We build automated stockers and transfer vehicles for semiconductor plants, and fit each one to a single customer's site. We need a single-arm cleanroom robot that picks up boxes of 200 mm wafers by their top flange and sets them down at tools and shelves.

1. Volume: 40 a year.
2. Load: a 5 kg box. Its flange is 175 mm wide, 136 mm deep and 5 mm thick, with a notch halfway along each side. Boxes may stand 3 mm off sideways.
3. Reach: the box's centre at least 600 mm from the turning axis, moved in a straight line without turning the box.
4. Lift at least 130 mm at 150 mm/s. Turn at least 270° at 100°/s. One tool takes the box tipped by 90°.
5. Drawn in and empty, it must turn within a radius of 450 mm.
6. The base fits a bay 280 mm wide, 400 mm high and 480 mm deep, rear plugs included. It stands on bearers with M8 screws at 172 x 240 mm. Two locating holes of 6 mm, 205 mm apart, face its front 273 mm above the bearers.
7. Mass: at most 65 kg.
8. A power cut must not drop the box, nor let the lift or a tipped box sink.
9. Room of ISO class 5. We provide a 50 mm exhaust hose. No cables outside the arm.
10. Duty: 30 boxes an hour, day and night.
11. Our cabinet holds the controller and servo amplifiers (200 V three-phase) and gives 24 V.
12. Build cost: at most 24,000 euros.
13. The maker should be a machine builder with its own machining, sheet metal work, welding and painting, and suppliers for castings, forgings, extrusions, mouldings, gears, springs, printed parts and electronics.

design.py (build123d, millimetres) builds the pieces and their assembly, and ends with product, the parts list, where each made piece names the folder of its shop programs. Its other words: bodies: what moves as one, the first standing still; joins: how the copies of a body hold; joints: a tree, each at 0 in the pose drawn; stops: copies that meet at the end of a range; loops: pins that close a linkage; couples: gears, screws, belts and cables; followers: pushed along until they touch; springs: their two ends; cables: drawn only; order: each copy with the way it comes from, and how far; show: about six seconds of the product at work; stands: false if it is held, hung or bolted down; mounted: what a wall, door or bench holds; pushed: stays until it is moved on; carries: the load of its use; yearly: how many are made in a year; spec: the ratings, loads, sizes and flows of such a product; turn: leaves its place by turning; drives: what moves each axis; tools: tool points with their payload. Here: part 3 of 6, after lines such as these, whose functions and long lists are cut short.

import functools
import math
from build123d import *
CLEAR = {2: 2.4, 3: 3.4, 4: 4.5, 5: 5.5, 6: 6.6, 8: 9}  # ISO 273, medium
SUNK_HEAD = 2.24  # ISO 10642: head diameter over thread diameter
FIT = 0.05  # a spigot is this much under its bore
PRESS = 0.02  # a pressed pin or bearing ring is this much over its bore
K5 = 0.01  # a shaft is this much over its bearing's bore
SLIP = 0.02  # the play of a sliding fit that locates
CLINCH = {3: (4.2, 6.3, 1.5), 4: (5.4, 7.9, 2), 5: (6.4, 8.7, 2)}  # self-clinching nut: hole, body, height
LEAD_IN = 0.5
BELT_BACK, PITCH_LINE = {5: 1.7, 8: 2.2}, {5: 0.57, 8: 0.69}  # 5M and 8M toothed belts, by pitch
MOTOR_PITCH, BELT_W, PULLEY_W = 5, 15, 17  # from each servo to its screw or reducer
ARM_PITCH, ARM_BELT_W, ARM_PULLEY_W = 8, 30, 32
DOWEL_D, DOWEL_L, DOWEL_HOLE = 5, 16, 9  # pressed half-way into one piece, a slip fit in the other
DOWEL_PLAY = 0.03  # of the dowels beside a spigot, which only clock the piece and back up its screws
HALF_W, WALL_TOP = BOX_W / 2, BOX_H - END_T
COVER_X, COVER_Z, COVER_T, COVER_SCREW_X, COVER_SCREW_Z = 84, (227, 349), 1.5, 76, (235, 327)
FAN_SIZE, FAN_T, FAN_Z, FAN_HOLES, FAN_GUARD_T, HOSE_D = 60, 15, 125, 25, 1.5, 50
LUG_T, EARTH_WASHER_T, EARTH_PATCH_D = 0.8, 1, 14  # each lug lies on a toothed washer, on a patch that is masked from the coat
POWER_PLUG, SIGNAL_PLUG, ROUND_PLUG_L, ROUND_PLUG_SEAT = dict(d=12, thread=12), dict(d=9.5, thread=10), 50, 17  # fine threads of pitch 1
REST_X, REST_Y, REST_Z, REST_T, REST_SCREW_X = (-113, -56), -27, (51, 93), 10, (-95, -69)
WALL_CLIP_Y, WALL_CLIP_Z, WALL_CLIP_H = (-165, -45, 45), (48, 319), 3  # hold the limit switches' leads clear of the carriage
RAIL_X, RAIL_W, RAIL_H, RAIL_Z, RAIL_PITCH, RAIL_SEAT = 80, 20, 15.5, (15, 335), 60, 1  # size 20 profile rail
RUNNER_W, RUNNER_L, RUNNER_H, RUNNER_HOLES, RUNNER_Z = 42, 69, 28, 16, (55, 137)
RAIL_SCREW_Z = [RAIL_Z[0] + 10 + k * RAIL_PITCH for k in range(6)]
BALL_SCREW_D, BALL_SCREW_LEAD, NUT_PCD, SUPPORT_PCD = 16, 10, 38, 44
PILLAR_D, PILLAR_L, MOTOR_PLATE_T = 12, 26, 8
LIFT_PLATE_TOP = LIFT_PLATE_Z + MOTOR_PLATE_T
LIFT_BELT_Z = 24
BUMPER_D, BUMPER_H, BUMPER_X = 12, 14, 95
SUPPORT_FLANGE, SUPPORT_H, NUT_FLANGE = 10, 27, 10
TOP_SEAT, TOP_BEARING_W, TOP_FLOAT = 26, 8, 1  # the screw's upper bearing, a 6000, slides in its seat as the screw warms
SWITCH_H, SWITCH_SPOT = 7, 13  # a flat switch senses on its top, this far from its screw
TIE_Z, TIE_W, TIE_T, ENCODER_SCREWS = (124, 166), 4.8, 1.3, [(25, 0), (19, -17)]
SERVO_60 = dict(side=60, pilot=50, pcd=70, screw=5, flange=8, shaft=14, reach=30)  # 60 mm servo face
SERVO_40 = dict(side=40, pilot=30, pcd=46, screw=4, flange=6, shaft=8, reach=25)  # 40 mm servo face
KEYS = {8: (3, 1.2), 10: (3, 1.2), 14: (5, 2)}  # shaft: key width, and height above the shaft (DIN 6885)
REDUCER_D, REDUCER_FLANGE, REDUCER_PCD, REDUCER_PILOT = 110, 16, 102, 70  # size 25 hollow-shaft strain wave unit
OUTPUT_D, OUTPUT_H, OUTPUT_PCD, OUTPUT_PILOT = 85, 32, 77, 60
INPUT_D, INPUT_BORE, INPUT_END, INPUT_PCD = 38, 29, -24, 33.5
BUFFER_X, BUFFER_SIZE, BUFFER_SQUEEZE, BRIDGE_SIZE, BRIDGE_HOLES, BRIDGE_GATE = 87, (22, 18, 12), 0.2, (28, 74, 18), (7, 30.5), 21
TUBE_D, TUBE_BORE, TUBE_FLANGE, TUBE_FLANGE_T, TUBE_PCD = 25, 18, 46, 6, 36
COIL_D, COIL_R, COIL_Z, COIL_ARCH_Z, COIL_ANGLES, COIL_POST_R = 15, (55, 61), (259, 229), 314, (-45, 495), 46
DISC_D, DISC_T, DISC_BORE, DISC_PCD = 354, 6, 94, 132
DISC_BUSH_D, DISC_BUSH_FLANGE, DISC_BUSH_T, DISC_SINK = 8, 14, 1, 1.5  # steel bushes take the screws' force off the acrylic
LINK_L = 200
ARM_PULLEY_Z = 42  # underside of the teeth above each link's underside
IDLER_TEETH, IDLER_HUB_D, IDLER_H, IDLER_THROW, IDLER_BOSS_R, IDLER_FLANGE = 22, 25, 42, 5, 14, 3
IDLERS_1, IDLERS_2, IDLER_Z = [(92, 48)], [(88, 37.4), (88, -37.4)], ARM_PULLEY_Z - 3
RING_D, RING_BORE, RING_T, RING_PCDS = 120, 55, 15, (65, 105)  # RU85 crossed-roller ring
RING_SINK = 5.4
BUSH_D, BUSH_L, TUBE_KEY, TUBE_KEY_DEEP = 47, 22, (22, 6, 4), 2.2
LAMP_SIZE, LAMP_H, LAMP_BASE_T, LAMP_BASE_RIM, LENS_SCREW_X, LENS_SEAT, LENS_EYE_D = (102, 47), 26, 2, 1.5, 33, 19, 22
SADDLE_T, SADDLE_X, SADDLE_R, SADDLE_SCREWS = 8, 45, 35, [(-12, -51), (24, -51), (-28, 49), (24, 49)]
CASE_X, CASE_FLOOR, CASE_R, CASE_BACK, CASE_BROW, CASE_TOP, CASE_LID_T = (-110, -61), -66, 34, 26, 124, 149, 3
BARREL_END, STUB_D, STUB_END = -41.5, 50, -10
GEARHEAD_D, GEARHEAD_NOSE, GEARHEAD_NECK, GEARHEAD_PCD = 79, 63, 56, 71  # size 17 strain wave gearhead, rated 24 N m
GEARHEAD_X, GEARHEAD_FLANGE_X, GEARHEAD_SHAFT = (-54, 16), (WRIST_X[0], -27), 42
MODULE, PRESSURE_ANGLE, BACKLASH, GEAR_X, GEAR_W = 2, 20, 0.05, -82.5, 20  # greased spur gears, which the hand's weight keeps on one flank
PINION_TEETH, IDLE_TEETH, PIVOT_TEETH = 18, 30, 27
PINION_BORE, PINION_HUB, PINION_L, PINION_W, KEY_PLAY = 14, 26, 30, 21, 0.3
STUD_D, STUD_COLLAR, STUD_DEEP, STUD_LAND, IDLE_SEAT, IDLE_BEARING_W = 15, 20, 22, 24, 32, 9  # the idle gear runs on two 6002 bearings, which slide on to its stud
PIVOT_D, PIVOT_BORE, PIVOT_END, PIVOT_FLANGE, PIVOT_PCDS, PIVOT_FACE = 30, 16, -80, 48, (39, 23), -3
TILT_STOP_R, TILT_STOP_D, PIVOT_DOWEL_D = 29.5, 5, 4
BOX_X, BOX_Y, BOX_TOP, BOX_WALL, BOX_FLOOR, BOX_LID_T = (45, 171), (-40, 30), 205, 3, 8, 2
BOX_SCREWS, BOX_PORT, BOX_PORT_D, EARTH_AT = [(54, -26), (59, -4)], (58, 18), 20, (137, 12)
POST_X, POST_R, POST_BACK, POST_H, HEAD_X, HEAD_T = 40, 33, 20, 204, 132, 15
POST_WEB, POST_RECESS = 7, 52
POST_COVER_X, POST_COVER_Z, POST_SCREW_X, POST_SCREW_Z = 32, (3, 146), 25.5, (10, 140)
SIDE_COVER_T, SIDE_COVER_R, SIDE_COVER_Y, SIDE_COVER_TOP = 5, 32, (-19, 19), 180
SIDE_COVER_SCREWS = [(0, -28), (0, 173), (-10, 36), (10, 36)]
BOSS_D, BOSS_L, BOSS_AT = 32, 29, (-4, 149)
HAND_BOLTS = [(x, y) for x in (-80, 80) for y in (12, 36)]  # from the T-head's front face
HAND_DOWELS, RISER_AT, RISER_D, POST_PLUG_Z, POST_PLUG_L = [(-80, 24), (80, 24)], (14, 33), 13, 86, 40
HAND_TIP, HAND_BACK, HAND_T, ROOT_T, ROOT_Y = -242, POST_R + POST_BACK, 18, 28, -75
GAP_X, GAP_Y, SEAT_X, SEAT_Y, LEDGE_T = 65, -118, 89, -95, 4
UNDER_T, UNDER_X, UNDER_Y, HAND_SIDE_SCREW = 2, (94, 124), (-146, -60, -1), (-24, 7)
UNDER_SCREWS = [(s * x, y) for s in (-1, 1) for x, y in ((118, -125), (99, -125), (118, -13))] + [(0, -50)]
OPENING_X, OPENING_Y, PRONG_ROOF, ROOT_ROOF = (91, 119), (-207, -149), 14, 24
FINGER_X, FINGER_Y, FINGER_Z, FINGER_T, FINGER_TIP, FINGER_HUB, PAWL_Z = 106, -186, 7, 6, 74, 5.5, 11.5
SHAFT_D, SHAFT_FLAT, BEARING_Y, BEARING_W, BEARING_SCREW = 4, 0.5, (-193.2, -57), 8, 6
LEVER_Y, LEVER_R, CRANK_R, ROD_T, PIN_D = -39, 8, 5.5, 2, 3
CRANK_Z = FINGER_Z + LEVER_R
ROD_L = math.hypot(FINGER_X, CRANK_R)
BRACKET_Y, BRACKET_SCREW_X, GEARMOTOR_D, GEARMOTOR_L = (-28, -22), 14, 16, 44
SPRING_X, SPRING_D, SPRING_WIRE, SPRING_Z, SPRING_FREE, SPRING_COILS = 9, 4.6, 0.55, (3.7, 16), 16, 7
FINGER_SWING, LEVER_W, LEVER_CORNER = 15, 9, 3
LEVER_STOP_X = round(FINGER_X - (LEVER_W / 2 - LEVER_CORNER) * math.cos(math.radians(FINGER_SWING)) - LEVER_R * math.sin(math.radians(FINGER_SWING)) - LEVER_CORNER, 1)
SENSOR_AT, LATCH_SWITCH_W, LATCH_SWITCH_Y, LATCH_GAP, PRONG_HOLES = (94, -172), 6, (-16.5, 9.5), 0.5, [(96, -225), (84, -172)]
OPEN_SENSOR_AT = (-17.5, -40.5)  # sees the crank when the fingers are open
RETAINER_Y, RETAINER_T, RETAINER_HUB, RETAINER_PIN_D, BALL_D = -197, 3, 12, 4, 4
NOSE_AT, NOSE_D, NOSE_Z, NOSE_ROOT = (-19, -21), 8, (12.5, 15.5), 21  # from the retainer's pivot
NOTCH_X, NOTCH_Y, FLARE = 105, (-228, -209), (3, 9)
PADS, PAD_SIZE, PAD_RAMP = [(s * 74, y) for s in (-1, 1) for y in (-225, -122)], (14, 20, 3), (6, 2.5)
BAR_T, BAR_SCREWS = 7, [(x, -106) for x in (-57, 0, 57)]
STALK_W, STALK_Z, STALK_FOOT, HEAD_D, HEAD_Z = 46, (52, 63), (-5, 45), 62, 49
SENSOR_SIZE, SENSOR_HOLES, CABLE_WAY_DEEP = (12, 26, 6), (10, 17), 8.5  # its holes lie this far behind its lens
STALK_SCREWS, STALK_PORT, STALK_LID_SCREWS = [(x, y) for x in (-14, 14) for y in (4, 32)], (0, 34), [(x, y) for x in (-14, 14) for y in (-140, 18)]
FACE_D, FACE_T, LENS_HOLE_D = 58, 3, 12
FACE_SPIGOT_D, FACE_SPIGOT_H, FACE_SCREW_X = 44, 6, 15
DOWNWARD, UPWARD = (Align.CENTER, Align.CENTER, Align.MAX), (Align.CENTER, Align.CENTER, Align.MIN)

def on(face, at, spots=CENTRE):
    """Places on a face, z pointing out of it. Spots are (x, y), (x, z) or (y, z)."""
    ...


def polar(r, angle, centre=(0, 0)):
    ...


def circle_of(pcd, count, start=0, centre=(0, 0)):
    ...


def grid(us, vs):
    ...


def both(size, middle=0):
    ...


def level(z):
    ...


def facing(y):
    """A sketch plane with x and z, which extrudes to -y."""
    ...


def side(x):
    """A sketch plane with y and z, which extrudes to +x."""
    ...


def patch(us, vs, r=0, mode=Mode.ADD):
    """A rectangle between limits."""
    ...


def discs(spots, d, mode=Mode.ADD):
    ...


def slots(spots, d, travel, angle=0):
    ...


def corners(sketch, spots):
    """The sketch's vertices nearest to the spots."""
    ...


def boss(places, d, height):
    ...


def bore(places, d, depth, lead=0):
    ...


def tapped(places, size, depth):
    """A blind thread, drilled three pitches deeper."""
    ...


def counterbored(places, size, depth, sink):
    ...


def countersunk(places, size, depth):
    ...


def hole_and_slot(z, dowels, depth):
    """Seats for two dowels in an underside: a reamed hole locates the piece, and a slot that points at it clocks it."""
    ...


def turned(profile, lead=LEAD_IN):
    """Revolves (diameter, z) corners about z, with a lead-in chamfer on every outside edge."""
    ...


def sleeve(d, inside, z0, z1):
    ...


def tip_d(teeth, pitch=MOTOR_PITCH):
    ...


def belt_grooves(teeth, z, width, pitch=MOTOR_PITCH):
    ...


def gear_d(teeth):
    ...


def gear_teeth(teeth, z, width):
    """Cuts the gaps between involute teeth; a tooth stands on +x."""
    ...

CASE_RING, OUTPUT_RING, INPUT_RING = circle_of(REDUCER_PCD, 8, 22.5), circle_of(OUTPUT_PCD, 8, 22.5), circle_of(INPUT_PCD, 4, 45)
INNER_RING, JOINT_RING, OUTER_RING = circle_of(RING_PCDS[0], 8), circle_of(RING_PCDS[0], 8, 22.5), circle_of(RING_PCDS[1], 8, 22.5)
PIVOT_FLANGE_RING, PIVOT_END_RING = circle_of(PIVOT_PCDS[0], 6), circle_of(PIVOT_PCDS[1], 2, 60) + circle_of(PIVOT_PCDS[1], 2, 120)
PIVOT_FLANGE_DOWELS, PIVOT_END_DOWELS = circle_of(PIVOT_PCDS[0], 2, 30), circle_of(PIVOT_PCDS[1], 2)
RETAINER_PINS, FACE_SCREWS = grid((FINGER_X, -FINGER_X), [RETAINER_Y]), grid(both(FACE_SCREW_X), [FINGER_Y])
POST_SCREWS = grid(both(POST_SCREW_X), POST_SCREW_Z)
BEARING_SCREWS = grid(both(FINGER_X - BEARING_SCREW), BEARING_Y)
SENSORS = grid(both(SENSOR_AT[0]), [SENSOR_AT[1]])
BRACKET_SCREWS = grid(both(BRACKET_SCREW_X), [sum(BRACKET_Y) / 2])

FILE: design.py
def make_pivot_shaft():
    """z is the wrist's x."""
    shoulder = STUB_END - 2
    with BuildPart() as shaft:
        turned([(PIVOT_BORE, PIVOT_END), (PIVOT_D + K5, PIVOT_END), (PIVOT_D + K5, shoulder), (PIVOT_D + 4, shoulder), (PIVOT_D + 4, STUB_END + 1),
                (PIVOT_FLANGE - FIT, STUB_END + 1), (PIVOT_FLANGE - FIT, PIVOT_FACE), (PIVOT_BORE, PIVOT_FACE)])
        bore(on("+Z", PIVOT_FACE, PIVOT_FLANGE_RING), 4, PIVOT_FACE - STUB_END - 1)
        tapped(on("-Z", PIVOT_END, PIVOT_END_RING), 4, 8)
        bore(on("+Z", PIVOT_FACE, PIVOT_FLANGE_DOWELS), PIVOT_DOWEL_D - PRESS, PIVOT_FACE - STUB_END - 1)
        bore(on("-Z", PIVOT_END, PIVOT_END_DOWELS), PIVOT_DOWEL_D - PRESS, 8)
    return shaft.part


def make_pivot_gear():
    """z is the wrist's x."""
    d, (z0, z1) = gear_d(PIVOT_TEETH), both(GEAR_W / 2, GEAR_X)
    with BuildPart() as gear:
        turned([(33, z0), (d, z0), (d, z1), (PIVOT_D + 4, z1), (PIVOT_D + 4, CASE_FLOOR), (PIVOT_D + FIT, CASE_FLOOR), (PIVOT_D + FIT, PIVOT_END),
                (PIVOT_BORE, PIVOT_END), (PIVOT_BORE, PIVOT_END - 6), (33, PIVOT_END - 6)], 0.3)
        gear_teeth(PIVOT_TEETH, z0, GEAR_W)
        bore(on("+Z", PIVOT_END, PIVOT_END_RING), CLEAR[4], 6)
        bore(on("+Z", PIVOT_END, PIVOT_END_DOWELS), PIVOT_DOWEL_D + DOWEL_PLAY, 6)
    return gear.part


def make_idle_gear():
    """z = 0 is its middle; a bearing is pressed in from each side."""
    d, seat, half = gear_d(IDLE_TEETH), IDLE_SEAT - K5, GEAR_W / 2
    rib = half - IDLE_BEARING_W
    with BuildPart() as gear:
        turned([(seat, -half), (d, -half), (d, half), (seat, half), (seat, rib), (IDLE_SEAT - 4, rib), (IDLE_SEAT - 4, -rib), (seat, -rib)], 0.3)
        gear_teeth(IDLE_TEETH, -half, GEAR_W)
    return gear.part


def make_idle_stud():
    """z = 0 lies on the case's floor. It ends short of the outer bearing, so that the end washer clamps both inner rings and their spacer."""
    d, journal, (low, high) = STUD_D + K5, STUD_D - SLIP, both(GEAR_W / 2, CASE_FLOOR - GEAR_X)
    end = high - 0.3
    with BuildPart() as stud:
        turned([(0, -STUD_DEEP), (d, -STUD_DEEP), (d, 0), (STUD_COLLAR, 0), (STUD_COLLAR, low), (journal, low), (journal, end), (0, end)])
        tapped(on("+Z", end), 5, 13)
    return stud.part


def make_tilt_pinion():
    """Keyed on the gearhead's shaft; z = 0 is its middle."""
    d, hub, half, end = gear_d(PINION_TEETH), PINION_HUB, PINION_W / 2, PINION_L / 2
    with BuildPart() as pinion:
        turned([(PINION_BORE, -end), (hub, -end), (hub, -half), (d, -half), (d, half), (hub, half), (hub, end), (PINION_BORE, end)], 0.3)
        gear_teeth(PINION_TEETH, -half, PINION_W)
        key(PINION_BORE, -end, end, KEY_PLAY, Mode.SUBTRACT)
    return pinion.part


# ================================================================ post and hand
def make_post():
    under = POST_H - HEAD_T
    with BuildPart() as post:
        with BuildSketch(facing(POST_BACK)) as tee:
            patch(both(POST_X), (0, under))
            patch(both(HEAD_X), (under, POST_H))
            fillet(corners(tee, grid(both(POST_X), [under])), 7.5)
        extrude(amount=POST_BACK + POST_R)
        boss(on("+X", -POST_X), 2 * POST_R, 2 * POST_X)
        fillet(post.edges().filter_by(Axis.X).sort_by_distance((0, POST_BACK, POST_R))[0], 10.5)
        with BuildSketch(facing(POST_BACK)):  # shallow scoops under the T-head, each side of its bolt pads
            for s in (-1, 1):
                patch((s * 48, s * 70), (under - 16, under + 3), 7.5)
                patch((s * 92, s * 122), (under - 16, under + 3), 7.5)
        extrude(amount=POST_BACK + POST_R - 5, mode=Mode.SUBTRACT)
        with BuildSketch(facing(-POST_R)):  # the hand's leads are threaded through this bay
            patch(both(POST_COVER_X - 5), (44, POST_SCREW_Z[1] - 8), 7.5)
        extrude(amount=5 - POST_R - POST_BACK, mode=Mode.SUBTRACT)
        with BuildSketch(side(POST_X)):  # cable way behind the side cover
            Circle(24)
            patch(both(5.5), (0, 60))
            patch(both(15), (44, 166), 7.5)
        extrude(amount=POST_WEB - POST_X, mode=Mode.SUBTRACT)
        bore(on("-X", -POST_X), POST_RECESS, POST_X + PIVOT_FACE - 3, LEAD_IN)
        bore(on("-X", -POST_X), PIVOT_FLANGE, POST_X + PIVOT_FACE)
        bore(on("+X", POST_WEB), 18, POST_WEB - PIVOT_FACE)
        bore(on("+X", POST_WEB, PIVOT_FLANGE_RING), CLEAR[4], POST_WEB - PIVOT_FACE)
        bore(on("+X", POST_WEB, PIVOT_FLANGE_DOWELS), PIVOT_DOWEL_D + DOWEL_PLAY, POST_WEB - PIVOT_FACE)
        bore(on("-X", -POST_X, [(0, TILT_STOP_R)]), TILT_STOP_D - PRESS, 15)
        counterbored(on("+X", POST_WEB, [BOSS_AT]), 5, POST_X + POST_WEB, POST_X + POST_WEB - 30)
        bore(on("-X", -POST_X, [BOSS_AT]), 16, 3)
        tapped(on("+X", POST_X, SIDE_COVER_SCREWS), 3, 7)
        tapped(on("-Y", -POST_R, POST_SCREWS[1::2]), 4, 8)
        bore(on("-Y", -POST_R, POST_SCREWS[::2]), 4, 13)
        top = lambda spots: on("+Z", POST_H, [(x, y - POST_R) for x, y in spots])
        bore(top(HAND_BOLTS), 6, HEAD_T)
        bore(top(HAND_DOWELS), 5 - PRESS, 9)
        bore(top([RISER_AT]), RISER_D, 44)
    return post.part


def make_post_cover():
    with BuildPart() as cover:
        with BuildSketch(facing(0)):
            patch(both(POST_COVER_X), POST_COVER_Z, 4)
            discs(POST_SCREWS, CLEAR[4], Mode.SUBTRACT)
        extrude(amount=COVER_T)
    return cover.part


def make_post_side_cover():
    with BuildPart() as cover:
        with BuildSketch(side(0)) as outline:
            Circle(SIDE_COVER_R)
            patch(SIDE_COVER_Y, (0, SIDE_COVER_TOP))
            fillet(outline.vertices().filter_by(lambda v: v.Y > 1), 6)
        extrude(amount=SIDE_COVER_T)
        countersunk(on("+X", SIDE_COVER_T, SIDE_COVER_SCREWS), 3, SIDE_COVER_T)
    return cover.part


def make_post_boss():
    with BuildPart() as knob:
        turned([(0, -2.5), (16 - FIT, -2.5), (16 - FIT, 0), (BOSS_D + 4, 0), (BOSS_D + 4, 2), (BOSS_D, 2), (BOSS_D, BOSS_L), (0, BOSS_L)], 0.8)
        tapped(on("-Z", -2.5), 5, 14)
    return knob.part


def under_outline(grow=0):
    (x0, x1), (y0, y1, y2) = UNDER_X, UNDER_Y
    with BuildSketch() as outline:
        patch(both(x1 + grow), (y0 - grow, y2 + grow))
        patch(both(x0 - grow), (y0 - 10, y1 - grow), mode=Mode.SUBTRACT)
        fillet(outline.vertices(), 3.2)
    return outline.sketch

def make_hand():
    with BuildPart() as hand:
        with BuildSketch() as outline:
            patch(both(HEAD_X), (HAND_TIP, HAND_BACK))
            patch(both(GAP_X), (HAND_TIP - 20, GAP_Y), 10, Mode.SUBTRACT)
            chamfer(corners(outline, grid(both(HEAD_X), [HAND_TIP])), 10)
            fillet(corners(outline, grid(both(HEAD_X), [HAND_TIP + 10]) + grid(both(HEAD_X - 10), [HAND_TIP]) + grid(both(GAP_X), [HAND_TIP])), 5)
        extrude(amount=ROOT_T)
        with BuildSketch(level(HAND_T)):
            patch(both(HEAD_X), (HAND_TIP, ROOT_Y))
        extrude(amount=ROOT_T, mode=Mode.SUBTRACT)
        with BuildSketch(level(LEDGE_T)):  # the carrier's flange lies in this seat, whose mouth leads it in
            patch(both(SEAT_X), (HAND_TIP - 20, SEAT_Y), 11)
            Polygon((-SEAT_X - FLARE[0], HAND_TIP), (SEAT_X + FLARE[0], HAND_TIP), (SEAT_X, HAND_TIP + FLARE[1]), (-SEAT_X, HAND_TIP + FLARE[1]), align=None)
        extrude(amount=ROOT_T, mode=Mode.SUBTRACT)
        with BuildSketch(level(NOSE_Z[0] - 0.5)):  # the retainers' noses swing back into these notches
            patch(both(NOTCH_X), NOTCH_Y, 5.5)
        extrude(amount=HAND_T, mode=Mode.SUBTRACT)
        with BuildSketch(level(PRONG_ROOF)):  # for the ball studs
            for s in (-1, 1):
                with Locations((s * (FINGER_X - 1.5), FINGER_Y)):
                    SlotCenterToCenter(3, 5.2)
        extrude(amount=HAND_T - PRONG_ROOF, mode=Mode.SUBTRACT)
        extrude(under_outline(0.2), UNDER_T, mode=Mode.SUBTRACT)
        with BuildSketch() as prongs:
            for s in (-1, 1):
                patch((s * OPENING_X[0], s * OPENING_X[1]), OPENING_Y)
            fillet(prongs.vertices().group_by(Axis.Y)[0], 10)
            fillet(prongs.vertices().group_by(Axis.Y)[-1], 4)
            for s in (-1, 1):
                patch((s * 102.5, s * 113.5), (OPENING_Y[1] - 5, -40))
                patch((s * (UNDER_X[0] + 2), s * 115), (BEARING_Y[1] - 12, BEARING_Y[1] + 9), 4)
        extrude(amount=PRONG_ROOF, mode=Mode.SUBTRACT)
        with BuildSketch():  # the fingers swing in these slots, and their roofs stop them when shut
            for s in (-1, 1):
                patch((s * (FINGER_TIP - 3), s * FINGER_X), both(FINGER_T / 2 + 0.2, FINGER_Y), 3.1)
        extrude(amount=LEDGE_T + 0.5, mode=Mode.SUBTRACT)
        with BuildSketch():  # linkage bay, motor bay and lightening pockets
            patch(both(113.5), (LEVER_Y + 1.5, -19), 5.5)
            patch(both(84), (LEVER_Y - 6, -19), 5.5)
            patch(both(22), (-30, HAND_BACK - 7), 5.5)
            for s in (-1, 1):
                patch((s * LEVER_STOP_X, s * 113.5), (LEVER_Y - 6, -19), 3.1)  # its inner wall stops the lever when open
                patch((s * 6, s * 84), (UNDER_Y[1] + 3, -19), 5.5)
                patch((s * 27, s * 112), (-16, -4), 5.5)
                patch((s * 27, s * 70), (4, HAND_BACK - 5), 7.5)
                patch((s * 90, s * (HEAD_X - 5)), (4, HAND_BACK - 5), 7.5)
        extrude(amount=ROOT_ROOF, mode=Mode.SUBTRACT)
        bore(on("-Z", PRONG_ROOF, grid(both(FINGER_X + SPRING_X), [FINGER_Y])), SPRING_D + 0.4, SPRING_Z[1] - PRONG_ROOF)
        tapped(on("-Z", UNDER_T, UNDER_SCREWS), 2, 6)
        bore(on("-Z", 0, PADS + BAR_SCREWS), 3, LEDGE_T)
        bore(on("-Z", 0, [(s * x, y) for s in (-1, 1) for x, y in PRONG_HOLES]), 2.5, 2.5)
        bore(on("+Z", HAND_T, RETAINER_PINS), 3, HAND_T - PRONG_ROOF)
        countersunk(on("+Z", HAND_T, BEARING_SCREWS[::2] + SENSORS), 3, HAND_T - PRONG_ROOF)
        countersunk(on("+Z", ROOT_T, BEARING_SCREWS[1::2] + BRACKET_SCREWS + [OPEN_SENSOR_AT]), 3, ROOT_T - PRONG_ROOF)
        counterbored(on("+Z", ROOT_T, HAND_BOLTS), 6, ROOT_T, 10)
        hole_and_slot(0, HAND_DOWELS, DOWEL_HOLE)
        bore(on("+Z", ROOT_T, STALK_SCREWS), CLEAR[4], ROOT_T - ROOT_ROOF)
        bore(on("+Z", ROOT_T, [STALK_PORT]), 10, ROOT_T - ROOT_ROOF)
        tapped(on("+X", HEAD_X, [HAND_SIDE_SCREW]), 4, 10)  # a spare fixing point, blanked by its screw
    return hand.part


def make_under_plate():
    with BuildPart() as plate:
        extrude(under_outline(), UNDER_T)
        countersunk(on("-Z", 0, UNDER_SCREWS), 2, UNDER_T)
    return plate.part


def make_finger():
    """Origin on its shaft, the pawl toward -x; the pawl stands in a notch of the carrier's flange."""
    tip, bottom, top = FINGER_TIP - FINGER_X, 0.5 - FINGER_Z, LEDGE_T + 0.5 - FINGER_Z
    with BuildPart() as finger:
        with BuildSketch(facing(FINGER_T / 2)) as profile:
            Polygon((tip + 2, bottom + 2), (-12, bottom), (SPRING_X + 1.5, bottom), (SPRING_X + 3, bottom + 2), (SPRING_X + 3, top), (4.5, top), (4.5, FINGER_HUB), (-4.5, FINGER_HUB), (-4.5, top),
                    (tip + 7, top), (tip + 5, PAWL_Z - FINGER_Z), (tip + 2, PAWL_Z - FINGER_Z), (tip, top), align=None)
            fillet(corners(profile, [(4.5, top), (-4.5, top), (tip + 7, top), (4.5, FINGER_HUB), (-4.5, FINGER_HUB)]), 1.6)
        extrude(amount=FINGER_T)
        bore(on("+Y", FINGER_T / 2), SHAFT_D, FINGER_T)
        bore(on("-Z", bottom), 3, FINGER_HUB - bottom)  # the set screw from below, the ball stud from above
        bore(on("+Z", top, [(SPRING_X, 0)]), SPRING_D + 0.4, top + FINGER_Z - SPRING_Z[0])
    return finger.part


SHAFT_ENDS = (BEARING_Y[0] - BEARING_W / 2, LEVER_Y + FINGER_T / 2)


def make_finger_shaft():
    """z is the hand's y; the set screws bear on its flats."""
    with BuildPart() as shaft:
        turned([(0, SHAFT_ENDS[0]), (SHAFT_D - FIT, SHAFT_ENDS[0]), (SHAFT_D - FIT, SHAFT_ENDS[1]), (0, SHAFT_ENDS[1])], 0.3)
        with BuildSketch(facing(SHAFT_D)):
            for z in (FINGER_Y, LEVER_Y):
                patch(both(SHAFT_D), both(2, z))
        extrude(amount=SHAFT_D / 2 + SHAFT_FLAT, mode=Mode.SUBTRACT)
    return shaft.part


def make_finger_bearing():
    with BuildPart() as block:
        with BuildSketch(facing(BEARING_W / 2)) as profile:
            patch((-BEARING_SCREW - 3.5, 4), (-4, PRONG_ROOF - FINGER_Z))
            fillet(profile.vertices().group_by(Axis.Y)[0], 2)
        extrude(amount=BEARING_W)
        bore(on("+Y", BEARING_W / 2), SHAFT_D, BEARING_W)
        bore(on("+Z", PRONG_ROOF - FINGER_Z, [(-BEARING_SCREW, 0)]), 3, PRONG_ROOF)
    return block.part


def make_finger_lever():
    with BuildPart() as lever:
        with BuildSketch(facing(FINGER_T / 2)) as profile:
            Circle(LEVER_W / 2)
            patch(both(LEVER_W / 2), (0, LEVER_R + LEVER_CORNER))
            fillet(profile.vertices().group_by(Axis.Y)[-1], LEVER_CORNER)
        extrude(amount=FINGER_T)
        bore(on("+Y", FINGER_T / 2), SHAFT_D, FINGER_T)
        bore(on("+Y", FINGER_T / 2, [(0, LEVER_R)]), 2, FINGER_T)
        bore(on("-Z", -LEVER_W / 2), 3, LEVER_W / 2)
    return lever.part


def make_finger_crank():
    with BuildPart() as crank:
        with BuildSketch(facing(FINGER_T / 2)):
            patch(both(4.5), both(CRANK_R + 2.5), 3)
        extrude(amount=FINGER_T)
        bore(on("+Y", FINGER_T / 2), 3, FINGER_T)
        bore(on("+Y", FINGER_T / 2, grid([0], both(CRANK_R))), 2, FINGER_T)
        bore(on("+X", 4.5), 3, 9)
    return crank.part


def make_finger_rod():
    with BuildPart() as rod:
        with BuildSketch():
            with Locations((ROD_L / 2, 0)):
                SlotCenterToCenter(ROD_L, 6)
            discs([(0, 0), (ROD_L, 0)], PIN_D, Mode.SUBTRACT)
        extrude(amount=ROD_T)
    return rod.part


def make_motor_bracket():
    """Origin on the gearmotor's face."""
    t = BRACKET_Y[1] - BRACKET_Y[0]
    with BuildPart() as bracket:
        with BuildSketch(facing(0)):
            patch(both(BRACKET_SCREW_X + 4), (-9, ROOT_ROOF - CRANK_Z))
        extrude(amount=t)
        bore(on("+Y", 0), 6, t)
        bore(on("+Y", 0, grid(both(5.5), [0])), CLEAR[2], t)
        tapped(on("+Z", ROOT_ROOF - CRANK_Z, grid(both(BRACKET_SCREW_X), [-t / 2])), 3, 7.5)
    return bracket.part


def make_finger_spring():
    with BuildPart() as spring:
        turned(sleeve(SPRING_D, SPRING_D - 2 * SPRING_WIRE, 0, SPRING_Z[1] - SPRING_Z[0]), 0)
    return spring.part


def make_seat_pad():
    """Ramped at both ends, so that a flange that comes in low rides up."""
    (wide, long, high), (run, rise) = PAD_SIZE, PAD_RAMP
    with BuildPart() as pad:
        with BuildSketch(side(0)):
            Polygon((-long / 2, 0), (long / 2, 0), (long / 2, high - rise), (long / 2 - run, high), (run - long / 2, high), (-long / 2, high - rise), align=None)
        extrude(amount=wide / 2, both=True)
        countersunk(on("+Z", high), 3, high)
    return pad.part


def make_retainer():
    """Its nose lies over the carrier's flange and holds it in the seat when the hand tilts; origin on its pivot, on the right prong."""
    ball, (under, over) = FINGER_Y - RETAINER_Y, (z - HAND_T for z in NOSE_Z)
    arm, heading = math.hypot(*NOSE_AT), math.degrees(math.atan2(NOSE_AT[1], NOSE_AT[0]))
    with BuildPart() as retainer:
        with BuildSketch() as plan:
            with Locations((NOSE_AT[0] / 2, NOSE_AT[1] / 2)):
                SlotCenterToCenter(arm, NOSE_D, rotation=heading)
            patch(both(BALL_D / 2 + 2.5), (0, ball + 3), 1)
            Circle(RETAINER_HUB / 2)
            fillet([v for v in plan.vertices() if abs(math.hypot(v.X, v.Y) - RETAINER_HUB / 2) < 0.01 and abs(v.Y) > 0.01], 3.2)
            slots([(0, ball + 2)], BALL_D + FIT, 6, 90)
        extrude(amount=RETAINER_T)
        with BuildSketch():
            add(plan.sketch)
            with Locations(Rot(0, 0, heading)):
                patch((-arm, NOSE_ROOT), both(arm), mode=Mode.SUBTRACT)
        extrude(amount=under)
        with BuildSketch(level(over)):
            patch((-2 * arm, SEAT_X - FINGER_X), both(2 * arm))
        extrude(amount=RETAINER_T - over, mode=Mode.SUBTRACT)
        bore(on("+Z", RETAINER_T), RETAINER_PIN_D, RETAINER_T)
    return retainer.part


def make_left_retainer():
    with BuildPart() as retainer:
        mirror(make_retainer(), Plane.YZ)
    return retainer.part


def make_stop_bar():
    with BuildPart() as bar:
        with BuildSketch():
            patch(both(GAP_X - 1), (GAP_Y, SEAT_Y - 1), 2)
        extrude(amount=BAR_T)
        countersunk(on("+Z", BAR_T, BAR_SCREWS), 3, BAR_T)
        bore(on("-Y", GAP_Y, [(x, 2.5) for x, y in BAR_SCREWS]), 3, 4)
    return bar.part


def stalk_outline():
    with BuildSketch() as outline:
        discs([(0, FINGER_Y)], HEAD_D)
        patch(both(STALK_W / 2), (FINGER_Y, STALK_FOOT[1]))
        fillet(corners(outline, grid(both(STALK_W / 2), (FINGER_Y + 21, STALK_FOOT[1]))), 8)
    return outline.sketch


def make_stalk():
    head = [(0, FINGER_Y)]
    with BuildPart() as stalk:
        extrude(level(STALK_Z[0]) * stalk_outline(), STALK_Z[1] - STALK_Z[0])
        boss(on("+Z", HEAD_Z, head), HEAD_D, STALK_Z[0] - HEAD_Z)
        with BuildSketch(level(ROOT_T)):
            patch(both(STALK_W / 2), STALK_FOOT, 8)
        extrude(amount=STALK_Z[0] - ROOT_T)
        bore(on("-Z", HEAD_Z, head), FACE_SPIGOT_D + 0.2, FACE_SPIGOT_H)
        with BuildSketch(level(STALK_Z[1])):  # room for the carrier sensor and its cable
            patch(both(8), (FINGER_Y - 12, STALK_PORT[1] + 6), 7.5)
        extrude(amount=-CABLE_WAY_DEEP, mode=Mode.SUBTRACT)
        bore(on("+Z", STALK_Z[1], [STALK_PORT]), 10, STALK_Z[1] - ROOT_T)
        countersunk(on("+Z", STALK_Z[1], FACE_SCREWS), 3, STALK_Z[1] - HEAD_Z)
        tapped(on("-Z", ROOT_T, STALK_SCREWS), 4, 10)
        tapped(on("+Z", STALK_Z[1], STALK_LID_SCREWS), 3, 6)
    return stalk.part


def make_stalk_lid():
    with BuildPart() as lid:
        extrude(stalk_outline(), COVER_T)
        bore(on("+Z", COVER_T, STALK_LID_SCREWS), CLEAR[3], COVER_T)
    return lid.part


def make_sensor_face():
    """Carries the carrier sensor, which looks down through its middle."""
    top = FACE_T + FACE_SPIGOT_H
    with BuildPart() as face:
        turned([(LENS_HOLE_D, 0), (FACE_D, 0), (FACE_D, FACE_T), (FACE_SPIGOT_D, FACE_T), (FACE_SPIGOT_D, top), (LENS_HOLE_D, top)])
        tapped(on("+Z", top, grid(both(FACE_SCREW_X), [0]) + grid([0], SENSOR_HOLES)), 3, 5)
    return face.part


# ================================================================ bought parts, to their catalogue sizes
HEADS = {"ISO4762": {2: (3.8, 2), 3: (5.5, 3), 4: (7, 4), 5: (8.5, 5), 6: (10, 6), 8: (13, 8)}, "ISO7380": {3: (5.7, 1.65), 4: (7.6, 2.2), 5: (9.5, 2.75)},
         "ISO7045": {3: (5.6, 2.4), 4: (8, 3.1), 5: (9.5, 3.7)}}
HEX_KEY = {2: 1.5, 3: 2.5, 4: 3, 5: 4, 6: 5, 8: 6}


@functools.cache
def screw(standard, d, length):
    """Origin on the face that bears on the work (a countersunk or set screw: on its top), the shank toward -z."""
    wide, high = HEADS.get(standard, {}).get(d, (d, 0))
    head = {"ISO4762": [(d, 0), (wide, 0), (wide, 0.9 * high), (0.9 * wide, high)],
            "ISO7380": [(d, 0), (wide, 0), (wide, 0.2 * high), (0.8 * wide, 0.65 * high), (0.5 * wide, high)],
            "ISO7045": [(d, 0), (wide, 0), (wide, 0.45 * high), (0.85 * wide, 0.8 * high), (0.55 * wide, high)],
            "ISO10642": [(d, (d - SUNK_HEAD * d) / 2), (SUNK_HEAD * d, 0)], "ISO4026": [(d, 0)]}[standard]
    with BuildPart() as part:
        turned([(0, -length), (0.8 * d, -length), (d, 0.1 * d - length), *head, (0, high)], 0)
        with BuildSketch(level(high)):
            if standard == "ISO7045":
                Rectangle(0.95 * d, 0.2 * d)
                Rectangle(0.2 * d, 0.95 * d)
            else:
                RegularPolygon((HEX_KEY[d] if standard == "ISO4762" else d / 2) / 2, 6, major_radius=False)
        extrude(amount=-0.4 * d, mode=Mode.SUBTRACT)
    return part.part


def plain(profile, lead=0):
    with BuildPart() as part:
        turned(profile, lead)
    return part.part


def dowel(d, length):
    return plain([(0, 0), (d, 0), (d, length), (0, length)], d / 10)


def hexagon(d, flats, height):
    """A nut, or a spacer that is tapped through."""
    with BuildPart() as part:
        with BuildSketch():
            RegularPolygon(flats / 2, 6, major_radius=False)
            Circle(d / 2, mode=Mode.SUBTRACT)
        extrude(amount=height)
    return part.part


def clinch_nut(d):
    hole, body, height = CLINCH[d]
    return plain([(d, -0.9), (hole, -0.9), (hole, 0), (body, 0), (body, height), (d, height)])


def ball_bearing(d, outside, width):
    """Inner and outer ring."""
    middle = d + 0.32 * (outside - d)
    return plain(sleeve(middle, d, 0, width)), plain(sleeve(outside, middle + 0.5, 0, width), 0.3)


def key(d, z0, z1, play=0, mode=Mode.ADD):
    w, high = KEYS[d]
    with BuildSketch(level(z0)) as section:
        patch((0, d / 2 + high + play), both(w / 2))
    extrude(section.sketch, z1 - z0, mode=mode)


def servo(spec, length, cap_screws=()):
    """Case and shaft of an AC servo with its encoder; origin on the mounting face, the shaft along +z."""
    half, holes, d = spec["side"] / 2, circle_of(spec["pcd"], 4, 45), spec["shaft"]
    relief = holes[0][0] - spec["screw"]
    with BuildPart() as case:
        with BuildSketch():
            RectangleRounded(2 * half, 2 * half, 4)
        extrude(amount=-spec["flange"])
        with BuildSketch():
            RectangleRounded(2 * half, 2 * relief, 1.5)
            RectangleRounded(2 * relief, 2 * half, 1.5)
        extrude(amount=26 - length)
        with BuildSketch():  # encoder cap
            RectangleRounded(2 * half - 2, 2 * half - 2, 0.55 * half)
            discs(holes, 2 * spec["screw"], Mode.SUBTRACT)
        extrude(amount=-length)
        with Locations((0, half, 12 - length), (0, half, 42 - length)):  # encoder and power sockets
            Box(12, 10, 14)
        boss(on("+Z", 0), spec["pilot"], 2.5)
        bore(on("+Z", 2.5), d + 0.1, 22.5)
        bore(on("+Z", -9.9), d + 8.1, 8.2)
        bore(on("+Z", 0, holes), CLEAR[spec["screw"]], spec["flange"])
        if cap_screws:
            bore(on("-Z", -length, cap_screws), 3, 8)
    with BuildPart() as shaft:
        turned([(0, -18), (d + 8, -18), (d + 8, -10), (d, -10), (d, spec["reach"]), (0, spec["reach"])])
        key(d, 12, spec["reach"] - 1)
    return case.part, shaft.part


def make_reducer():
    """Case with its crossed-roller bearing, output and hollow input shaft; origin on the case's mounting face."""
    with BuildPart() as case:
        turned([(INPUT_D + 0.1, -10), (REDUCER_PILOT, -10), (REDUCER_PILOT, 0), (REDUCER_D, 0), (REDUCER_D, REDUCER_FLANGE), (80.1, REDUCER_FLANGE), (80.1, 12.1),
                (90.1, 12.1), (90.1, 3.9), (46.1, 3.9), (46.1, -4.1), (INPUT_D + 0.1, -4.1)], 0.3)
        bore(on("+Z", REDUCER_FLANGE, CASE_RING), CLEAR[4], REDUCER_FLANGE)
    with BuildPart() as output:
        turned([(INPUT_D + 0.1, 4), (90, 4), (90, 12), (80, 12), (80, REDUCER_FLANGE + 0.5), (OUTPUT_D, REDUCER_FLANGE + 0.5), (OUTPUT_D, OUTPUT_H),
                (OUTPUT_PILOT, OUTPUT_H), (OUTPUT_PILOT, OUTPUT_H - 3.5), (INPUT_D + 0.1, OUTPUT_H - 3.5)], 0.3)
        bore(on("+Z", OUTPUT_H, OUTPUT_RING), 4, 11)
    with BuildPart() as shaft:
        turned([(INPUT_BORE, INPUT_END), (INPUT_D, INPUT_END), (INPUT_D, -4), (46, -4), (46, 3.9), (INPUT_D, 3.9), (INPUT_D, 28), (INPUT_BORE, 28)], 0.3)
        bore(on("-Z", INPUT_END, INPUT_RING), 3, 8)
    return case.part, output.part, shaft.part


def make_gearhead():
    """Case, output shaft and input hub; origin on the output face, the shaft along +z."""
    length, shoulder = GEARHEAD_X[1] - GEARHEAD_X[0], GEARHEAD_X[0] - GEAR_X - PINION_L / 2
    face, back = (GEARHEAD_X[0] - x for x in GEARHEAD_FLANGE_X)
    with BuildPart() as case:
        turned([(18.1, 0), (GEARHEAD_NOSE - SLIP, 0), (GEARHEAD_NOSE - SLIP, face), (GEARHEAD_D, face), (GEARHEAD_D, back), (GEARHEAD_NECK, back), (GEARHEAD_NECK, -length),
                (SERVO_40["pilot"], -length), (SERVO_40["pilot"], 3 - length), (12, 3 - length), (12, 5.9 - length), (30.1, 5.9 - length), (30.1, -5.9), (18.1, -5.9)])
        bore(on("+Z", face, circle_of(GEARHEAD_PCD, 6, 30)), CLEAR[4], face - back)
        bore(on("-Z", -length, circle_of(SERVO_40["pcd"], 2, 45)), 4, 9)
    with BuildPart() as output:
        turned([(0, -40), (30, -40), (30, -6), (18, -6), (18, shoulder), (14, shoulder), (14, GEARHEAD_SHAFT), (0, GEARHEAD_SHAFT)], 0.3)
        key(14, shoulder + 1, GEARHEAD_SHAFT - 1)
        bore(on("+Z", GEARHEAD_SHAFT), 5, 13)
    with BuildPart() as hub:
        turned(sleeve(30, 8, 6 - length, -40.1), 0.3)
        key(8, 6 - length, -40.1, 0.2, Mode.SUBTRACT)
    return case.part, output.part, hub.part


def make_roller_ring():
    """Inner and outer ring; z = 0 is their top."""
    with BuildPart() as inner:
        turned([(RING_BORE, -RING_T), (82, -RING_T), (82, -11), (89, -7.5), (82, -4), (82, 0), (RING_BORE, 0)], 0.3)
        bore(on("+Z", 0, INNER_RING), 4.2, RING_T)  # its M5 threads, through which M4 screws pass freely
    with BuildPart() as outer:
        turned([(82.1, -RING_T), (RING_D, -RING_T), (RING_D, 0), (82.1, 0), (82.1, -3.95), (89.2, -7.5), (82.1, -11.05)], 0.3)
        bore(on("-Z", -RING_T, OUTER_RING), CLEAR[5], RING_T)
        bore(on("-Z", -RING_T, OUTER_RING), 9.5, RING_SINK)
    return inner.part, outer.part


def make_guide():
    """Rail and runner block; y = 0 is the rail's seat."""
    waist = [(RAIL_W / 2, 0), (RAIL_W / 2, -4), (7.5, -6.5), (7.5, -9), (RAIL_W / 2, -11.5), (RAIL_W / 2, -RAIL_H)]
    section = waist + [(-x, y) for x, y in waist[::-1]]
    with BuildPart() as rail:
        with BuildSketch(level(RAIL_Z[0])):
            Polygon(*section[::-1], align=None)
        extrude(amount=RAIL_Z[1] - RAIL_Z[0])
        bore(on("-Y", -RAIL_H, grid([0], RAIL_SCREW_Z)), 6, RAIL_H)
        bore(on("-Y", -RAIL_H, grid([0], RAIL_SCREW_Z)), 9.5, 8.5)
    with BuildPart() as runner:
        with BuildSketch():
            patch(both(RUNNER_W / 2), (-RUNNER_H, -6), 1)
            Polygon(*[(x + math.copysign(0.04, x), y - 0.5 * (y == -RAIL_H)) for x, y in section[::-1]], align=None, mode=Mode.SUBTRACT)
        extrude(amount=RUNNER_L / 2, both=True)
        bore(on("-Y", -RUNNER_H, grid(both(RUNNER_HOLES), both(RUNNER_HOLES))), 5, 7)
    return rail.part, runner.part


def make_ball_screw():
    """Shaft, standing on z of the base, and nut, with its flange's face on z = 0."""
    foot, neck, thread = LIFT_BELT_Z - 10, LIFT_BELT_Z + 10, (LIFT_PLATE_TOP + SUPPORT_H + 2, WALL_TOP - 0.5)
    with BuildPart() as shaft:
        turned([(0, foot), (10, foot), (10, neck), (12, neck), (12, thread[0]), (BALL_SCREW_D, thread[0]), (BALL_SCREW_D, thread[1] - 3), (13, thread[1] - 3),
                (13, WALL_TOP), (10 + K5, WALL_TOP), (10 + K5, WALL_TOP + TOP_BEARING_W), (0, WALL_TOP + TOP_BEARING_W)])
        key(10, foot + 1, neck - 1)
    with BuildPart() as nut:
        turned([(BALL_SCREW_D + 0.1, -45), (28, -45), (28, -NUT_FLANGE), (48, -NUT_FLANGE), (48, 0), (28, 0), (28, 6), (BALL_SCREW_D + 0.1, 6)])
        bore(on("+Z", 0, circle_of(NUT_PCD, 4, 45)), CLEAR[5], NUT_FLANGE)
    return shaft.part, nut.part


def make_screw_support():
    """Housing, and the inner rings with their collar and lock nut. It stands on its flange, and finds its place from the ball nut before it is tightened."""
    with BuildPart() as housing:
        with BuildSketch():
            RectangleRounded(44, 44, 4)
        extrude(amount=SUPPORT_FLANGE)
        boss(on("+Z", 0), 36, SUPPORT_H)
        bore(on("+Z", SUPPORT_H), 19.1, SUPPORT_H)
        bore(on("+Z", 23.1), 24.1, 20.2)
        bore(on("+Z", SUPPORT_FLANGE, circle_of(SUPPORT_PCD, 4, 45)), CLEAR[4], SUPPORT_FLANGE)
    return housing.part, plain([(12, -9), (19, -9), (19, 3), (24, 3), (24, 23), (19, 23), (19, SUPPORT_H + 2), (12, SUPPORT_H + 2)])


def stock_pulley(teeth, d, flanged=True):
    """A 5M pulley with a keyway and a set screw; z = 0 is the belt's middle."""
    face, tip = PULLEY_W / 2, tip_d(teeth)
    with BuildPart() as pulley:
        turned(sleeve(tip, d, -face, face), 0)
        belt_grooves(teeth, -face, 2 * face)
        for z in (-face - 1.5, face):
            turned(sleeve(tip + 6 if flanged else tip - 6, d, z, z + 1.5), 0.3)
        key(d, -face - 1.5, face + 1.5, 0.2, Mode.SUBTRACT)
        bore(on("+X", tip / 2), 4, tip / 2)
    return pulley.part


def belt(wheels, width=BELT_W, pitch=MOTOR_PITCH):
    """Wheels are (centre, diameter), counter-clockwise. Its teeth are left off"""
    with BuildPart() as band:
        with BuildSketch():
            for grow, mode in ((BELT_BACK[pitch], Mode.ADD), (0, Mode.SUBTRACT)):
                loop = [(c, d / 2 + grow) for c, d in wheels]
                spans = [math.degrees(math.atan2(b[1] - a[1], b[0] - a[0]) + math.asin((r - s) / math.dist(a, b))) - 90 for (a, r), (b, s) in zip(loop, loop[1:] + loop[:1])]
                with BuildLine():
                    for k, (c, r) in enumerate(loop):
                        wrap = (spans[k] - spans[k - 1]) % 360
                        ThreePointArc(*(polar(r, spans[k - 1] + wrap * f, c) for f in (0, 0.5, 1)))
                        Line(polar(r, spans[k], c), polar(loop[(k + 1) % len(loop)][1], spans[k], loop[(k + 1) % len(loop)][0]))
                make_face(mode=mode)
        extrude(amount=width / 2, both=True)
    return band.part


def arm_belt(teeth, idlers):
    first, second = (((x, 0), tip_d(count, ARM_PITCH)) for x, count in zip((0, LINK_L), teeth))
    d = tip_d(IDLER_TEETH, ARM_PITCH)
    return belt([first, *[(at, d) for at in idlers if at[1] < 0], second, *[(at, d) for at in idlers if at[1] > 0]], ARM_BELT_W, ARM_PITCH)


def make_idler():
    """Eccentric hub, turned by a spanner on its hexagon, and toothed pulley, whose flanges keep the belt on its pulleys; z = 0 lies on the boss."""
    low, tip = ARM_PULLEY_Z - IDLER_Z, tip_d(IDLER_TEETH, ARM_PITCH)
    high = low + ARM_PULLEY_W
    with BuildPart() as hub:
        turned([(0, 0), (IDLER_HUB_D + 3, 0), (IDLER_HUB_D + 3, low - 0.1), (IDLER_HUB_D, low - 0.1), (IDLER_HUB_D, high + 0.1), (0, high + 0.1)], 0.3)
        with BuildSketch(level(high + 0.1)):
            RegularPolygon(13.5, 6, major_radius=False)
        extrude(amount=IDLER_H - high - 0.1)
        bore(on("+Z", IDLER_H, [(-IDLER_THROW, 0)]), 8.2, IDLER_H)
    with BuildPart() as pulley:
        turned(sleeve(tip, IDLER_HUB_D + 0.05, low, high), 0)
        belt_grooves(IDLER_TEETH, low, ARM_PULLEY_W, ARM_PITCH)
        for z in (low - 1.5, high):
            turned(sleeve(tip + 2 * IDLER_FLANGE, 42, z, z + 1.5), 0.3)
    return hub.part, pulley.part


def make_locking_bush():
    with BuildPart() as bush:
        turned(sleeve(BUSH_D, TUBE_D - SLIP, 0, BUSH_L))
        boss(on("+Z", BUSH_L, circle_of((BUSH_D + TUBE_D) / 2, 6)), 7, 4)
    return bush.part


def make_tube_key():
    """It stands on z = 0, its length along y."""
    with BuildPart() as tube_key:
        with BuildSketch():
            SlotOverall(*TUBE_KEY[:2], rotation=90)
        extrude(amount=TUBE_KEY[2])
    return tube_key.part


def make_buffer():
    with BuildPart() as block:
        with BuildSketch():
            RectangleRounded(*BUFFER_SIZE[:2], 3)
        extrude(amount=BUFFER_SIZE[2])
    return block.part


def make_gearmotor():
    """Case and shaft; origin on its face, the shaft along +z."""
    with BuildPart() as case:
        turned([(3.05, 1.5), (6, 1.5), (6, 0), (GEARMOTOR_D, 0), (GEARMOTOR_D, -GEARMOTOR_L), (0, -GEARMOTOR_L), (0, -8.1), (6.1, -8.1), (6.1, -4.9), (3.05, -4.9)], 0.3)
        bore(on("+Z", 0, grid(both(5.5), [0])), 2, 4.8)
    reach = BRACKET_Y[1] - LEVER_Y + FINGER_T / 2
    with BuildPart() as shaft:
        turned([(0, -8), (6, -8), (6, -5), (3, -5), (3, reach), (0, reach)], 0.2)
        with BuildSketch(level(reach)):
            patch((1, 2), both(2))
        extrude(amount=-9, mode=Mode.SUBTRACT)
    return case.part, shaft.part


def make_lamp():
    with BuildPart() as lamp:
        with BuildSketch():
            SlotOverall(*LAMP_SIZE)
        extrude(amount=LAMP_H, taper=12)
        fillet(lamp.edges().group_by(Axis.Z)[-1], 8)
        turned([(0, LAMP_H), (LENS_EYE_D, LAMP_H), (LENS_EYE_D - 3, LAMP_H + 1.5), (LENS_EYE_D - 6, LAMP_H + 0.5), (LENS_EYE_D / 3, LAMP_H + 1.5), (0, LAMP_H + 1.5)], 0)
        lens_screws = on("+Z", LAMP_H, grid(both(LENS_SCREW_X), [0]))
        bore(lens_screws, CLEAR[3], LAMP_H)
        bore(lens_screws, 6.4, LAMP_H - LENS_SEAT)
    return lamp.part


def make_lamp_base():
    with BuildPart() as base:
        with BuildSketch():
            SlotOverall(*(size + 2 * LAMP_BASE_RIM for size in LAMP_SIZE))
            discs(grid(both(LENS_SCREW_X), [0]), CLEAR[3], Mode.SUBTRACT)
            Circle(5, mode=Mode.SUBTRACT)
        extrude(amount=LAMP_BASE_T)
    return base.part


def make_fan():
    with BuildPart() as fan:
        with BuildSketch():
            RectangleRounded(FAN_SIZE, FAN_SIZE, 4)
            Circle(FAN_SIZE / 2 - 1.5, mode=Mode.SUBTRACT)
            discs(grid(both(FAN_HOLES), both(FAN_HOLES)), CLEAR[4], Mode.SUBTRACT)
            Circle(13)
            with PolarLocations(20, 7):
                Rectangle(18, 5, rotation=20)
        extrude(amount=FAN_T)
    return fan.part


def make_exhaust_spigot():
    """The host's exhaust hose goes on it, so that none of the box's air reaches the room."""
    with BuildPart() as spigot:
        with BuildSketch():
            RectangleRounded(FAN_SIZE, FAN_SIZE, 4)
            Circle(FAN_SIZE / 2 - 1.5, mode=Mode.SUBTRACT)
            for r in (20, 13, 6):
                Circle(r)
                Circle(r - FAN_GUARD_T, mode=Mode.SUBTRACT)
            for angle in (45, 135):
                Rectangle(FAN_SIZE, FAN_GUARD_T, rotation=angle)
            discs(grid(both(FAN_HOLES), both(FAN_HOLES)), CLEAR[4], Mode.SUBTRACT)
        extrude(amount=FAN_GUARD_T)
        turned([(FAN_SIZE - 3, FAN_GUARD_T), (FAN_SIZE - 0.5, FAN_GUARD_T), (HOSE_D, 14), (HOSE_D, 38), (HOSE_D - 2.5, 38), (HOSE_D - 2.5, 14)], 0)
    return spigot.part


def make_earth_lug():
    """Its barrel points to -x."""
    with BuildPart() as lug:
        with BuildSketch():
            Circle(4.2)
            patch((-13, 0), both(1.5))
            Circle(2.15, mode=Mode.SUBTRACT)
        extrude(amount=LUG_T)
        boss(on("-X", -7, [(0, 2)]), 3.6, 6)
    return lug.part


def make_socket(shell):
    with BuildPart() as socket:
        with BuildSketch():
            RectangleRounded(shell["flange"], shell["flange"], 3)
            discs(grid(both(shell["holes"] / 2), both(shell["holes"] / 2)), CLEAR[3], Mode.SUBTRACT)
        extrude(amount=3)
        boss(on("+Z", -8), shell["rear"], 8)
        boss(on("+Z", 3), shell["barrel"], 16)
    return socket.part


def make_elbow_plug(shell):
    """z = 0 is the socket's flange; the cable leaves toward +y."""
    d = shell["barrel"]
    with BuildPart() as plug:
        turned([(d, 7), (d + 7, 7), (d + 7, 24), (d, 24), (d, 51), (0, 51), (0, 19), (d, 19)], 1)
        boss(on("+Y", 0, [(0, 38)]), 22, 26)
    return plug.part


def make_host_plug(shell):
    d = shell["barrel"]
    return plain([(0, 0), (22, 0), (22, 18), (d, 18), (d, 40), (d + 7, 40), (d + 7, 58), (d, 58), (d, 46), (0, 46)], 1)


def make_inline_plug(wide, high):
    """A mated pair; each kind has a housing of its own size."""
    with BuildPart() as plug:
        Box(wide, high, 26, align=UPWARD)
        with Locations((0, 0, 26)):
            Box(wide - 3, high - 3, PLUG_L - 26, align=UPWARD)
        with Locations((0, -high / 2 - 1, 24)):
            Box(5, 3, 14)
    return plug.part


def round_plug(size, bulkhead=False):
    """A mated push-pull pair; a bulkhead socket has a flange and a thread for its plate."""
    d, thread, seat = size["d"], size["thread"], ROUND_PLUG_SEAT
    fixing = [(d, seat - 2), (thread + 2, seat - 2), (thread + 2, seat), (thread, seat), (thread, seat + REST_T)] if bulkhead else [(d, seat + REST_T)]
    return plain([(0, 0), (d - 3, 0), (d, 8), *fixing, (d - 2, seat + REST_T), (d - 2, seat + REST_T + 1), (d, seat + REST_T + 1), (d, ROUND_PLUG_L - 8), (d - 3, ROUND_PLUG_L), (0, ROUND_PLUG_L)])


def make_cable_tie():
    half = SERVO_60["side"] / 2
    with BuildPart() as tie:
        with BuildSketch() as band:
            Rectangle(2 * (half + TIE_T), 2 * (half + TIE_T))
            chamfer(band.vertices(), 10)
            offset(amount=-TIE_T, mode=Mode.SUBTRACT)
        extrude(amount=TIE_W / 2, both=True)
        with Locations((16, -half - 4, 0)):
            Box(9, 6, 9)
    return tie.part


def bundle_tie(post_d, bundle_d, apart):
    """Round a post on the origin and the cables that lie beside it at +x."""
    with BuildPart() as tie:
        with BuildSketch():
            for grow, mode in ((TIE_T, Mode.ADD), (0, Mode.SUBTRACT)):
                a, b = post_d / 2 + grow, bundle_d / 2 + grow
                angle = math.degrees(math.acos((a - b) / apart))
                with BuildLine():
                    near = ThreePointArc(polar(a, angle), (-a, 0), polar(a, -angle))
                    far = ThreePointArc(polar(b, -angle, (apart, 0)), (apart + b, 0), polar(b, angle, (apart, 0)))
                    Line(near @ 1, far @ 0)
                    Line(far @ 1, near @ 0)
                make_face(mode=mode)
        extrude(amount=TIE_W / 2, both=True)
        with Locations((apart + bundle_d / 2 + 3, 0, 0)):
            Box(5, 6, 7)
    return tie.part


def make_column_tie():
    """A figure of eight: round the upright post on the origin, and round the coil's end, which crosses it at +x."""
    apart = COIL_R[1] - COIL_POST_R
    with BuildPart() as tie:
        for plane, d in ((Plane.XY, PILLAR_D), (Plane.XZ.shift_origin((apart, 0, 0)), COIL_D)):
            with BuildSketch(plane):
                Circle(d / 2 + TIE_T)
                Circle(d / 2, mode=Mode.SUBTRACT)
            extrude(amount=TIE_W / 2, both=True)
        with Locations((apart, 0, COIL_D / 2 + 3)):
            Box(7, 6, 5)
    return tie.part

def make_trunk_tie():
    with BuildPart() as tie:
        turned(sleeve(TRUNK_D + 2, TRUNK_D, -1.25, 1.25), 0)
        with Locations((5, 0, 0)):
            Box(4, 4.5, 4.5)
    return tie.part


def make_wall_clip():
    """Its lead runs along x."""
    with BuildPart() as clip:
        Box(16, 16, 1, align=UPWARD)
        Box(8, 7, 2 * WALL_CLIP_H, align=UPWARD)
        bore(on("+X", 8, [(0, WALL_CLIP_H)]), 3.6, 16)
    return clip.part


def cable_bush(hole):
    return plain([(hole - 1.6, -14), (hole + FIT, -14), (hole + FIT, 0), (hole + 1.8, 0), (hole + 1.8, 1), (hole - 1.6, 1)], 0.3)


def make_port_bush():
    """Lines the cables' way through saddle and drive box."""
    return plain(sleeve(BOX_PORT_D + FIT, BOX_PORT_D - 2, 0, SADDLE_T + BOX_FLOOR), 0.3)


def make_disc_bush():
    seat = DISC_T - DISC_SINK
    return plain([(CLEAR[4], 0), (DISC_BUSH_D, 0), (DISC_BUSH_D, seat), (DISC_BUSH_FLANGE, seat), (DISC_BUSH_FLANGE, seat + DISC_BUSH_T), (CLEAR[4], seat + DISC_BUSH_T)])


def make_bumper():
    return plain([(0, -6), (5, -6), (5, 0), (BUMPER_D, 0), (BUMPER_D, BUMPER_H - 3), (BUMPER_D - 3, BUMPER_H), (0, BUMPER_H)])


def make_proximity_switch():
    """Flat inductive switch; origin under its screw hole, its sensing end toward +x."""
    with BuildPart() as switch:
        with BuildSketch():
            patch((-8, SWITCH_SPOT + 4), both(4), 1)
            Circle(CLEAR[3] / 2, mode=Mode.SUBTRACT)
        extrude(amount=SWITCH_H)
    return switch.part


def make_finger_switch():
    with BuildPart() as switch:
        with BuildSketch(facing(10)) as section:
            patch(both(4), (-11, 0))
            fillet(section.vertices().group_by(Axis.Y)[0], 3.9)
        extrude(amount=20)
        bore(on("+Z", 0), 3, 6)
    return switch.part


def make_latch_switch():
    """Origin on its screw hole; it senses downward, near its -y end."""
    with BuildPart() as switch:
        with BuildSketch():
            patch(both(LATCH_SWITCH_W / 2), LATCH_SWITCH_Y, 0.5)
        extrude(amount=LEDGE_T + 0.5 + LATCH_GAP - PRONG_ROOF)
        bore(on("+Z", 0), 3, 6)
    return switch.part


def shoulder_screw(d, length, thread, deep):
    """z = 0 is its shoulder."""
    with BuildPart() as pin:
        turned([(0, -deep), (thread, -deep), (thread, 0), (d - FIT, 0), (d - FIT, length), (2 * d - 1, length), (2 * d - 1, length + 2), (0, length + 2)], 0.2)
        with BuildSketch(level(length + 2)):
            RegularPolygon(d / 4, 6, major_radius=False)
        extrude(amount=-1.2, mode=Mode.SUBTRACT)
    return pin.part


def make_ball_stud():
    """z = 0 is its collar's seat."""
    middle = HAND_T + RETAINER_T / 2 + 0.2 - FINGER_Z - FINGER_HUB
    with BuildPart() as stud:
        turned([(0, -3), (3, -3), (3, 0), (4.4, 0), (4.4, 1), (2.2, 2), (2.2, middle), (0, middle)], 0)
        with Locations((0, 0, middle)):
            Sphere(BALL_D / 2)
        with BuildSketch(level(middle + BALL_D / 2)):
            RegularPolygon(0.75, 6, major_radius=False)
        extrude(amount=-1.8, mode=Mode.SUBTRACT)
    return stud.part


def make_carrier_sensor():
    """Origin over its lens."""
    wide, long, high = SENSOR_SIZE
    with BuildPart() as sensor:
        with BuildSketch():
            patch(both(wide / 2), (-5, long - 5), 1.5)
            discs(grid([0], SENSOR_HOLES), CLEAR[3], Mode.SUBTRACT)
        extrude(amount=high)
        boss(on("-Z", 0), 7, 2)
    return sensor.part
